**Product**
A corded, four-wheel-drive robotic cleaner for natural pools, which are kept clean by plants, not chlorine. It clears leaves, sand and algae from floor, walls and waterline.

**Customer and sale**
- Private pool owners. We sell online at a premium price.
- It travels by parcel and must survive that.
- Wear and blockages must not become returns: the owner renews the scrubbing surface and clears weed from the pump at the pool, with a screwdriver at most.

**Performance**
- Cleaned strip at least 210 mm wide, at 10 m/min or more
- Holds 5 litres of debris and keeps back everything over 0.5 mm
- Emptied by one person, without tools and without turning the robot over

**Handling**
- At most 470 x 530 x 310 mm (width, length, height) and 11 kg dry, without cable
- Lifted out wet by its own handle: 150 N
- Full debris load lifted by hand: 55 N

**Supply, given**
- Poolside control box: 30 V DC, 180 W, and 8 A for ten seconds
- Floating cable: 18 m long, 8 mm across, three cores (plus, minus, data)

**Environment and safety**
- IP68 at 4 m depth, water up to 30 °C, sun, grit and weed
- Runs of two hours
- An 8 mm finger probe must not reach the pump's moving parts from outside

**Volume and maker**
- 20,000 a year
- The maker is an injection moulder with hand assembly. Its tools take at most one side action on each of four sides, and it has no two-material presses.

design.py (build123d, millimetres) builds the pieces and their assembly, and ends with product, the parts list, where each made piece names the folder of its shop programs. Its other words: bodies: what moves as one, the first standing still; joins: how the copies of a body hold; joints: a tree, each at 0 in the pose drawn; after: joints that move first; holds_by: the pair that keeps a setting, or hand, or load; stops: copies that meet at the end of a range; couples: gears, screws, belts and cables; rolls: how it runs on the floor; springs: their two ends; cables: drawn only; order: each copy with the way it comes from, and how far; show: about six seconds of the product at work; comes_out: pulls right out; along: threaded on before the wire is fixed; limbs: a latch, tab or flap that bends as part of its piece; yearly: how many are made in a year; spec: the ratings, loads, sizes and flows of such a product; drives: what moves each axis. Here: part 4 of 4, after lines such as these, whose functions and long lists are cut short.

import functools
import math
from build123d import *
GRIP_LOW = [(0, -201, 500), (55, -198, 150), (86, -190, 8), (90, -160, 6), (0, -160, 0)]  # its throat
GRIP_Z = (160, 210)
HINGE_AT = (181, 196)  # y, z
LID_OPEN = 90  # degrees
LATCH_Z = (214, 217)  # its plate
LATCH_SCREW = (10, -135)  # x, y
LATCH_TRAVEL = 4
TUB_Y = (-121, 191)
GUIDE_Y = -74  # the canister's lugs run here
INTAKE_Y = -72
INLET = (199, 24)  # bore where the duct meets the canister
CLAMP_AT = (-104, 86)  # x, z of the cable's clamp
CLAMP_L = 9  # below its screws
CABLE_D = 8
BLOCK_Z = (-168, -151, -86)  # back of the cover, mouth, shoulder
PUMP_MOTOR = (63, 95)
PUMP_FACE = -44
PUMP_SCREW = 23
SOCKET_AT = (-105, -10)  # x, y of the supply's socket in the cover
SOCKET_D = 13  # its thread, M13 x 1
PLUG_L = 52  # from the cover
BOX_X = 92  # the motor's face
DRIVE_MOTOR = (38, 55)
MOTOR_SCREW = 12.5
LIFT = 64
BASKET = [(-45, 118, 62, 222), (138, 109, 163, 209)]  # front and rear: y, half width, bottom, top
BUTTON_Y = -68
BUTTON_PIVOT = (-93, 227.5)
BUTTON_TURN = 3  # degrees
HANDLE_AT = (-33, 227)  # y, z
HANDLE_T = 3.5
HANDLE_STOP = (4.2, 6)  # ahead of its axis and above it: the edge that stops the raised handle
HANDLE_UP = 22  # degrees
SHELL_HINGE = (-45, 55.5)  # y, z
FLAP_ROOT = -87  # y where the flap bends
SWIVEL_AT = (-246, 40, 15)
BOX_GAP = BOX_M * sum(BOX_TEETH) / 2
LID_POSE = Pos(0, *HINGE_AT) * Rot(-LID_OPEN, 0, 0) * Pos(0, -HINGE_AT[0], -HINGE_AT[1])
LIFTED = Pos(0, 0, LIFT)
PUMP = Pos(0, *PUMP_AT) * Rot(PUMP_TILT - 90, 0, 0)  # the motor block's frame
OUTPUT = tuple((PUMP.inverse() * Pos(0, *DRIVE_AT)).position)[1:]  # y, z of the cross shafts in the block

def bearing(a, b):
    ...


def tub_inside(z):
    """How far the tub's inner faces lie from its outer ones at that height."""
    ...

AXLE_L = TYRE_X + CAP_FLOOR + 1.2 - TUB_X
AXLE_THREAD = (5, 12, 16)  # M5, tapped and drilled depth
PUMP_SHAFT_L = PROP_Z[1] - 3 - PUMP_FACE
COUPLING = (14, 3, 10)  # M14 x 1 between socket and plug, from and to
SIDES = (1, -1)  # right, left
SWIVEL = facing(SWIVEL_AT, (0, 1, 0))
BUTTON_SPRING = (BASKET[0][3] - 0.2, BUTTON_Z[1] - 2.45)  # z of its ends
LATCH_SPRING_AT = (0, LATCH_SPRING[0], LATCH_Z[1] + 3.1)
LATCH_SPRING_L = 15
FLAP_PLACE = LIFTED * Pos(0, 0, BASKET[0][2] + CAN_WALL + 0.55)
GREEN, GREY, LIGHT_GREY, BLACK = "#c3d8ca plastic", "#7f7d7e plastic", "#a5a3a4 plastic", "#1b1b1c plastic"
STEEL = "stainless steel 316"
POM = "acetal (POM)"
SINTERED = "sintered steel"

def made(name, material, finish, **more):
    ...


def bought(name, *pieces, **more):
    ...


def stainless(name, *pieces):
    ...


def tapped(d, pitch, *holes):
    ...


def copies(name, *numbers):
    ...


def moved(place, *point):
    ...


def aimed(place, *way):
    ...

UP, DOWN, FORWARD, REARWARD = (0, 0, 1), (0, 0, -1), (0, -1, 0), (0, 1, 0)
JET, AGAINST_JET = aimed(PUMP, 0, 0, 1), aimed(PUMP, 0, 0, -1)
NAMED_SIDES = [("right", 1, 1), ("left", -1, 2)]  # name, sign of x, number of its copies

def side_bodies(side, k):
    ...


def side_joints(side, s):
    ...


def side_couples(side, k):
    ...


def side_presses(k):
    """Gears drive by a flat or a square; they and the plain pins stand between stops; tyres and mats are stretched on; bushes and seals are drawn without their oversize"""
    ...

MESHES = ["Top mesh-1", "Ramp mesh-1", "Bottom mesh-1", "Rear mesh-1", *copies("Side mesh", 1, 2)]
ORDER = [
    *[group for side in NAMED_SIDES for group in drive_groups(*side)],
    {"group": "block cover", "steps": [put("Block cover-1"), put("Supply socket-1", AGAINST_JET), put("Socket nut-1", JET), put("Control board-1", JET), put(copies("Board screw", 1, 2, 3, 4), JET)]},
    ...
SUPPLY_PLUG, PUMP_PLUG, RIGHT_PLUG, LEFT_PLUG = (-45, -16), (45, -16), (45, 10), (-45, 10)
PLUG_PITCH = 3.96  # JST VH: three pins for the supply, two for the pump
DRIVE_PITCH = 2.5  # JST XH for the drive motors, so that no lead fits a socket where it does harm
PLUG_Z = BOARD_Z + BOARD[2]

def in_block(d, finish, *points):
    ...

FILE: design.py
def motor_leads():
    leads = []
    for pin, finish in enumerate(("red plastic", "black plastic")):
        for s, (x, y) in ((1, RIGHT_PLUG), (-1, LEFT_PLUG)):
            tab = (s * (BOX_X - DRIVE_MOTOR[1] - 1.5), OUTPUT[0] + 13 * (2 * pin - 1), OUTPUT[1] + BOX_GAP - 1.4)
            leads.append(in_block(1.6, finish, ((x, y + pin * DRIVE_PITCH, PLUG_Z), UP), ((x, y + pin * DRIVE_PITCH, PLUG_Z + 8), UP), ((tab[0], tab[1], tab[2] - 16), UP), (tab, UP)))
        x, y = PUMP_PLUG[0], PUMP_PLUG[1] + pin * PLUG_PITCH
        tab = (24 * (1 - 2 * pin), -0.3, PUMP_FACE - PUMP_MOTOR[1] - 2)
        leads.append(in_block(2, finish, ((x, y, PLUG_Z), UP), ((x, y, PLUG_Z + 7), UP), ((x - 7, y, PLUG_Z + 14), (-1, 0, 0)), (tab, (0, 1, 0))))
    for pin, finish in enumerate(("red plastic", "black plastic", "blue plastic")):
        x, y, core = SUPPLY_PLUG[0], SUPPLY_PLUG[1] + pin * PLUG_PITCH, (SOCKET_AT[0], SOCKET_AT[1] + 2.2 * (pin - 1))
        leads.append(in_block(2, finish, ((*core, BLOCK_Z[0] + 9), UP), (((x + core[0]) / 2, (y + core[1]) / 2, PLUG_Z + 17), (1, 0, 0)), ((x, y, PLUG_Z + 7), DOWN), ((x, y, PLUG_Z), DOWN)))
    return leads


CLAMP_Y = TUB_Y[0] + tub_inside(CLAMP_AT[1]) + CABLE_D / 2
LEAD = [  # from the plug through the clamp, out of the handle opening and down to the swivel
    (moved(PUMP, *SOCKET_AT, BLOCK_Z[0] - 30), AGAINST_JET), (moved(PUMP, *SOCKET_AT, BLOCK_Z[0] - PLUG_L), AGAINST_JET),
    ((-117, -54, 43), (-0.3, -1, -0.2)), ((-119, -86, 40), (0.35, -1, 0.15)), ((CLAMP_AT[0], CLAMP_Y, CLAMP_AT[1] - CLAMP_L - 1), UP), ((CLAMP_AT[0], CLAMP_Y, CLAMP_AT[1] + 8), UP),
    ((CLAMP_AT[0], -119.5, 110), (0, -0.65, 0.76)), ((-96, -141, 128), (0.45, -0.75, 0.5)), ((-76, -168, 154), (0.3, -0.5, 0.8)), ((-72, -178, 186), (-0.15, -0.1, 1)),
    ((-103, -174, 216), (-0.95, 0.2, 0.25)), ((-168, -138, 218), (-0.65, 0.76, -0.05)), ((-222, -62, 165), (-0.35, 0.45, -0.8)), ((SWIVEL_AT[0], -22, 62), (0, 0.4, -1)), (SWIVEL_AT, REARWARD),
]

CANISTER_OUT = 310
SHELL_OPEN = 236  # it swings right round under the basket, to be rinsed
HANDLE_RANGE = [-4 - HANDLE_UP, round(bearing((0, 0), (-HANDLE_STOP[0], HANDLE_STOP[1])) - math.degrees(math.asin(HANDLE_T / 2 / math.hypot(*HANDLE_STOP)))) - HANDLE_UP]

product = {
    "name": "Four-wheel-drive cleaning robot for natural pools",
    "yearly": 20000,
    "pieces": {
        **made("Chassis", "ASA", GREEN), **made("Front cover", "ASA", GREEN), **made("Right side cover", "ASA", GREEN), **made("Left side cover", "ASA", GREEN),
        **made("Wheel guard", "ASA", GREEN), **made("Brush support", "ASA", GREEN), **made("Rear cover", "ASA", BLACK), **made("Outlet grille", "ASA", BLACK),
        **made("Intake duct", "PP", BLACK), **made("Drain flap", "rubber EPDM", "black rubber"), **made("Right float", "foam", "white foam"), **made("Left float", "foam", "white foam"), **made("Cable clamp", POM, BLACK),
        **made("Lid", "ASA", GREEN), **made("Window", "PC", "clear"), **made("Hinge arm", POM, BLACK), **made("Hinge rod", STEEL, "stainless steel"),
        **made("Float holder", "PP", GREY), **made("Lid float", "foam", "#d2d0ce foam"), **made("Latch", POM, GREY), **made("Latch spring", "stainless steel 304", "stainless steel"),
        **made("Wheel", "ASA", GREY), **made("Tyre", "TPE", "#222120 rubber"), **made("Hub cap", "ASA", GREY), **made("Stub axle", STEEL, "stainless steel", threads=tapped(5, 0.8, ((0, 0, 0), (0, 0, AXLE_THREAD[1])), ((0, 0, AXLE_L), (0, 0, AXLE_L - AXLE_THREAD[1])))),
        **made("Brush core", "PP", BLACK), **made("Brush mat", "TPE", "#858382 rubber"), **made("Brush gear", POM, BLACK), **made("Brush idler", POM, BLACK), **made("Brush pinion", POM, BLACK),
        **made("Drive pinion", POM, BLACK), **made("Link pinion", POM, BLACK), **made("Link idler", POM, BLACK), **made("Gear pin", STEEL, "stainless steel"), **made("Cross shaft", STEEL, "stainless steel"),
        **made("Block housing", "PBT-GF30", BLACK), **made("Block cover", "PBT-GF30", BLACK), **made("Block gasket", "rubber EPDM", "black rubber"), **made("Propeller", "PP-GF30", BLACK),
        **made("Gearbox", "PBT-GF30", GREY), **made("Gearbox cover", "PBT-GF30", GREY), **made("Output shaft", STEEL, "stainless steel"),
        **made("Motor pinion", SINTERED, "steel"), **made("Compound gear", SINTERED, "steel"), **made("Output gear", SINTERED, "steel"),
        **made("Control board", "FR4", "green"),
        **made("Basket", "ABS", LIGHT_GREY), **made("Canister shell", "ABS", GREY), **made("Canister cap", "ABS", LIGHT_GREY), **made("Canister handle", "ABS", LIGHT_GREY),
        **made("Canister button", POM, LIGHT_GREY), **made("Button spring", "stainless steel 304", "stainless steel"), **made("Intake flap", "TPE", "black rubber"),
        # polyester mesh of 400 micron, drawn as a closed cloth
        **{name: piece for side in ("Top", "Side", "Ramp", "Bottom", "Rear") for name, piece in made(f"{side} mesh", "fabric", "#c9c6c8 fabric").items()},
        **stainless("TAPPING 3.5x13", "Side screw", "Front cover screw", "Duct screw", "Rear screw", "Grille screw", "Clamp screw", "Support screw", "Block screw", "Foot screw", "Arm screw"),
        **stainless("TAPPING 2.9x9.5", "Gearbox screw", "Board screw", "Holder screw", "Latch screw", "Flap screw"), **stainless("TAPPING 3.5x9.5", "Ear screw"),
        # machine screws go in with thread locker, which isn't drawn
        **stainless("ISO7045 M5x10", "Axle screw"), **stainless("ISO7045 M4x8", "Pump screw", "Propeller screw"), **stainless("ISO7045 M3x6", "Motor screw"),
        **stainless("large washer ISO7093 M5, 15 x 1, A4", "Axle washer"), **stainless("large washer ISO7093 M3, 9 x 0.8, A4", "Latch washer", "Flap washer"),
        **stainless("bonded seal M4, 4.5 x 7 x 1, A4 with nbr lip", "Pump sealing washer"),
        **stainless("ISO2338 6x18", "Idler pin"), **stainless("ISO2338 6x20", "Brush idler pin"),
        **bought("hardened dowel pin 4 m6 x 18, steel, ISO 8734", "Second stage pin", material="steel", finish="steel"),
        **stainless("centre-grooved pin ISO 8742 6 x 40", "Brush pin"), **stainless("grooved pin ISO 8741 3 x 14", "Handle pin"), **stainless("grooved pin ISO 8741 3 x 8", "Shell pin"), **stainless("grooved pin ISO 8741 3 x 32", "Button pin"),
        **{name: {"bought": f"flanged plain bush {size}, plastic", "material": "acetal with solid lubricant", "finish": "dark grey plastic", "grams": grams} for name, size, grams in (
            ("Wheel bush", "12 x 14 x 9, flange 20", 0.8), ("Brush bush", "12 x 14 x 9, flange 20", 0.8), ("Shaft bush", "8 x 10 x 25, flange 15", 1.2),
            ("Output bush", "12 x 14 x 9, flange 20", 0.8), ("Spigot bush", "4 x 5.5 x 4, flange 9.5", 0.1))},
        **bought("rotary shaft seal 12 x 22 x 5, type AS with two lips, nbr, stainless spring", "Drive seal", material="rubber NBR", finish="black rubber", grams=3.5),
        **bought("rotary shaft seal 8 x 22 x 7, type A, nbr, stainless spring", "Shaft seal", material="rubber NBR", finish="black rubber", grams=5),
        **bought("rotary shaft seal 8 x 18 x 5, type A, nbr, stainless spring", "Inner seal", material="rubber NBR", finish="black rubber", grams=2.5),
        **bought("brushed DC motor 38 x 55, 30 V 15 W, 3100 rpm, 0.8 A", "Drive motor", material="steel", finish="zinc steel", grams=245, threads=tapped(3, 0.5, *[((0, s * MOTOR_SCREW, 0), (0, s * MOTOR_SCREW, -6)) for s in SIDES])),
        **bought("brushed DC motor 38 x 55, 30 V 15 W, 3100 rpm, 0.8 A", "Drive rotor", material="steel", finish="steel"),
        **bought("brushed DC motor 63 x 95, 30 V 90 W, 2800 rpm, 3.8 A, ball bearings, stainless shaft", "Pump motor", material="steel", finish="zinc steel", grams=1200, threads=tapped(4, 0.7, *[((0, s * PUMP_SCREW, 0), (0, s * PUMP_SCREW, -6)) for s in SIDES])),
        **bought("brushed DC motor 63 x 95, 30 V 90 W, 2800 rpm, 3.8 A, ball bearings, stainless shaft", "Pump rotor", material=STEEL, finish="stainless steel", threads=tapped(4, 0.7, ((0, 0, PUMP_SHAFT_L), (0, 0, PUMP_SHAFT_L - 10)))),
        **bought("panel socket, 3 pins, 13 A, IP68, thread M13 x 1", "Supply socket", material="PA6", finish="black plastic", grams=5, threads=[
            {"male": True, "d": SOCKET_D, "pitch": 1, "from": [0, 0, 0], "to": [0, 0, -9]}, {"male": True, "d": COUPLING[0], "pitch": 1, "from": [0, 0, 2], "to": [0, 0, COUPLING[2]]}]),
        **bought("locknut M13 x 1, nylon", "Socket nut", material="PA6", finish="black plastic", grams=0.6, threads=tapped(SOCKET_D, 1, ((0, 0, 0), (0, 0, 4)))),
        **bought("cable plug with gland, 3 pins, 13 A, IP68, cable 5 to 8 mm", "Supply plug", material="PA6", finish="black plastic", grams=11, threads=tapped(COUPLING[0], 1, ((0, 0, COUPLING[1]), (0, 0, COUPLING[2])))),
        **bought("silica gel bag 15 g, self-adhesive", "Desiccant bag", material="paper", finish="#c9a870 paper", grams=15),
        **bought("cable swivel with three-way slip ring and socket for the supply cable, 30 V 10 A, IP68", "Swivel body", "Swivel rotor", material=POM, finish=GREY, grams=45),
    },
    "bodies": {
        "chassis": ["Chassis-1"],
        **{name: body for side, s, k in NAMED_SIDES for name, body in side_bodies(side, k).items()},
        "propeller": ["Pump rotor-1", "Propeller-1", "Propeller screw-1"],
        "lid": ["Lid-1", "Window-1", "Float holder-1", "Lid float-1", "Latch spring-1", *copies("Arm screw", 1, 2, 3, 4), *[c for name in ("Hinge arm", "Holder screw", "Latch washer", "Latch screw") for c in copies(name, 1, 2)]],
        "latch": ["Latch-1"],
        "canister": ["Basket-1", *MESHES, *copies("Handle pin", 1, 2)],
        "handle": ["Canister handle-1"],
        "shell": ["Canister shell-1", "Canister cap-1", "Intake flap-1", "Button spring-1", "Button pin-1", *copies("Shell pin", 1, 2)],
        "button": ["Canister button-1"],
        "swivel": ["Swivel rotor-1"],
    },
    "joins": [
        *side_presses(1), *side_presses(2),
        *[[copy, "Block housing-1", "press"] for copy in ("Shaft seal-1", "Inner seal-1")],  # drawn without their oversize
        ["Brush pin-1", "Brush support-1", "press"], ["Button pin-1", "Canister cap-1", "press"], ["Lid float-1", "Float holder-1", "press"], ["Right float-1", "Chassis-1", "press"], ["Left float-1", "Chassis-1", "press"],
        *[[f"Hub cap-{n}", f"Wheel-{n}", "snap"] for n in range(1, 5)],
        ["Intake flap-1", "Canister shell-1", "snap"], ["Window-1", "Lid-1", "snap"], ["Canister cap-1", "Canister shell-1", "weld"], ["Desiccant bag-1", "Block housing-1", "glue"],
        *[["Basket-1", copy, "overmould"] for copy in MESHES],
    ],
    "joints": [
        *side_joints("right", 1), *side_joints("left", -1),
        {"name": "propeller", "type": "hinge", "on": "chassis", "moves": "propeller", "at": moved(PUMP, 0, 0, PUMP_FACE), "axis": JET},
        {"name": "canister", "type": "slide", "on": "chassis", "moves": "canister", "at": [0, GUIDE_Y, BASKET[0][2] + LIFT], "axis": UP, "range": [-LIFT, CANISTER_OUT], "comes_out": True, "holds_by": "posed"},
        {"name": "handle", "type": "hinge", "on": "canister", "moves": "handle", "at": moved(LIFTED, 0, *HANDLE_AT), "axis": [1, 0, 0], "range": HANDLE_RANGE, "holds_by": "posed"},
        {"name": "shell", "type": "hinge", "on": "canister", "moves": "shell", "at": moved(LIFTED, 0, *SHELL_HINGE), "axis": [1, 0, 0], "range": [0, SHELL_OPEN], "after": {"canister": CANISTER_OUT, "button": BUTTON_TURN}, "holds_by": ["Canister button-1", "Basket-1"]},
        {"name": "button", "type": "hinge", "on": "shell", "moves": "button", "at": moved(LIFTED, 0, *BUTTON_PIVOT), "axis": [-1, 0, 0], "range": [0, BUTTON_TURN]},
        # open, the lid lies past centre on its stops; shut, the latch holds it
        {"name": "lid", "type": "hinge", "on": "chassis", "moves": "lid", "at": [0, *HINGE_AT], "axis": [1, 0, 0], "range": [0, LID_OPEN], "after": {"canister": -LIFT, "handle": HANDLE_RANGE[0], "latch": LATCH_TRAVEL}, "holds_by": "hand"},
        {"name": "latch", "type": "slide", "on": "lid", "moves": "latch", "at": moved(LID_POSE, 0, LATCH_SCREW[1], LATCH_Z[0]), "axis": aimed(LID_POSE, 0, 1, 0), "range": [0, LATCH_TRAVEL]},
        {"name": "swivel", "type": "hinge", "on": "chassis", "moves": "swivel", "at": moved(SWIVEL, 0, 0, 50), "axis": REARWARD},
    ],
    "stops": [
        {"joint": "canister", "at": -LIFT, "between": ["Canister shell-1", "Intake duct-1"]},
        {"joint": "lid", "at": 0, "between": ["Hinge arm-1", "Rear cover-1"]}, {"joint": "lid", "at": LID_OPEN, "between": ["Lid-1", "Right side cover-1"]},
        {"joint": "latch", "at": 0, "between": ["Latch-1", "Lid-1"]}, {"joint": "latch", "at": LATCH_TRAVEL, "between": ["Latch-1", "Lid-1"]},
        {"joint": "button", "at": 0, "between": ["Canister button-1", "Canister cap-1"]}, {"joint": "button", "at": BUTTON_TURN, "between": ["Canister button-1", "Canister shell-1"]},
        {"joint": "shell", "at": SHELL_OPEN, "between": ["Canister shell-1", "Basket-1"]},
        *[{"joint": "handle", "at": end, "between": ["Canister handle-1", "Basket-1"]} for end in HANDLE_RANGE],
    ],
    "couples": [*side_couples("right", 1), *side_couples("left", 2)],
    # a side: 46 N mm x 37 x 4.2, at 55% over four gear stages and the seal, is 3.9 N m; the pump's 90 W at 2800 rpm are 0.3 N m, and at the board's limit of 5 A it gives 0.4
    "drives": [
        *[{"joint": f"{side} rear wheel", "by": [f"Drive motor-{k}", f"Drive rotor-{k}"], "rated": 3.5, "peak": 6, "speed": 120} for side, s, k in NAMED_SIDES],
        {"joint": "propeller", "by": ["Pump motor-1", "Pump rotor-1"], "rated": 0.3, "peak": 0.4, "speed": 16800},
    ],
    "rolls": {"along": FORWARD, "wheels": [[f"{side} rear wheel", f"Tyre-{2 * k}"] for side, s, k in NAMED_SIDES] + [[f"{side} front wheel", f"Tyre-{2 * k - 1}"] for side, s, k in NAMED_SIDES]},
    "limbs": [{"name": "intake flap", "of": "Intake flap-1", "box": [[-INLET[0], FLAP_ROOT, -1], [INLET[0], INTAKE_Y + 20, 3]], "at": moved(FLAP_PLACE, 0, FLAP_ROOT, 0.6), "axis": [1, 0, 0], "range": [0, 60]}],
    "springs": [
        {"copy": "Latch spring-1", "from": ["latch", moved(LID_POSE, *LATCH_SPRING_AT)], "to": ["lid", moved(LID_POSE * Pos(0, LATCH_SPRING_L, 0), *LATCH_SPRING_AT)]},
        {"copy": "Button spring-1", "from": ["shell", moved(LIFTED, 0, BUTTON_Y + 4, BUTTON_SPRING[0])], "to": ["button", moved(LIFTED, 0, BUTTON_Y + 4, BUTTON_SPRING[1])]},
    ],
    # Supply: 30 V DC, 6 A, and 8 A for ten seconds, from the control box at the pool's side, whose button and mains plug stop the robot by cutting it.
    #   The three motors take 5.4 A at their ratings and 7.2 A at their limits, which the 7 A fuse passes for that long.
    #   After ten seconds the board holds the pump to 3.5 A, and so the whole robot to 5.8 A.
    #   Its 18 m floating cable (plus, minus, data) plugs into the swivel; the lead goes on through the clamp, plug and socket to J1.
    # Data: the box pulls that core up to 30 V, and each end pulls it down to send; the board reads low under 9 V, well over the 1.5 V lost in the minus core.
    # 5 V, 0.5 A from the board's step-down converter: the pump's gate driver, and the next rail.
    # 3.3 V, 0.25 A from a regulator: microcontroller, and gyroscope with accelerometer, both on the board.
    # Drive motors, 0.8 A: an H-bridge each, whose limit of 1.1 A is the peak torque, through J2 (right) and J3 (left).
    # Pump motor, 3.8 A: a MOSFET with freewheel diode, shunt and sense amplifier, through J4; its current tells a full filter and running dry.
    # The controller's own temperature sensor stops the motors when the block passes 70 C. There are no brakes and no encoders.
    "cables": [{"d": CABLE_D, "finish": "#8d8985 rubber", "through": [["chassis", list(point), list(way)] for point, way in LEAD]}, *motor_leads()],
    "order": ORDER,
    "show": [
        {"move": {"canister": -LIFT}, "seconds": 0.8},
        {"move": {"handle": HANDLE_RANGE[0], "latch": LATCH_TRAVEL}, "seconds": 0.4},
        {"move": {"lid": LID_OPEN}, "seconds": 1.2},
        {"move": {"latch": 0}, "seconds": 0.2},
        {"move": {"roll": 400, "propeller": 2160, "swivel": 180}, "seconds": 2.2, "steady": True},
        {"move": {"roll": 0, "propeller": 4320, "swivel": 0}, "seconds": 2.2, "steady": True},
    ],
    "spec": {"grams": 10000, "volts": 30, "watts": 180, "ip": 68, "loads": [
        {"on": "Front cover-1", "newtons": 150, "way": FORWARD, "at": [0, GRIP_LOW[0][1], GRIP_Z[0] + 15]},  # lifted wet by its handle
        {"on": "Canister handle-1", "newtons": 55, "way": UP},  # 5 litres of wet debris
    ]},
}
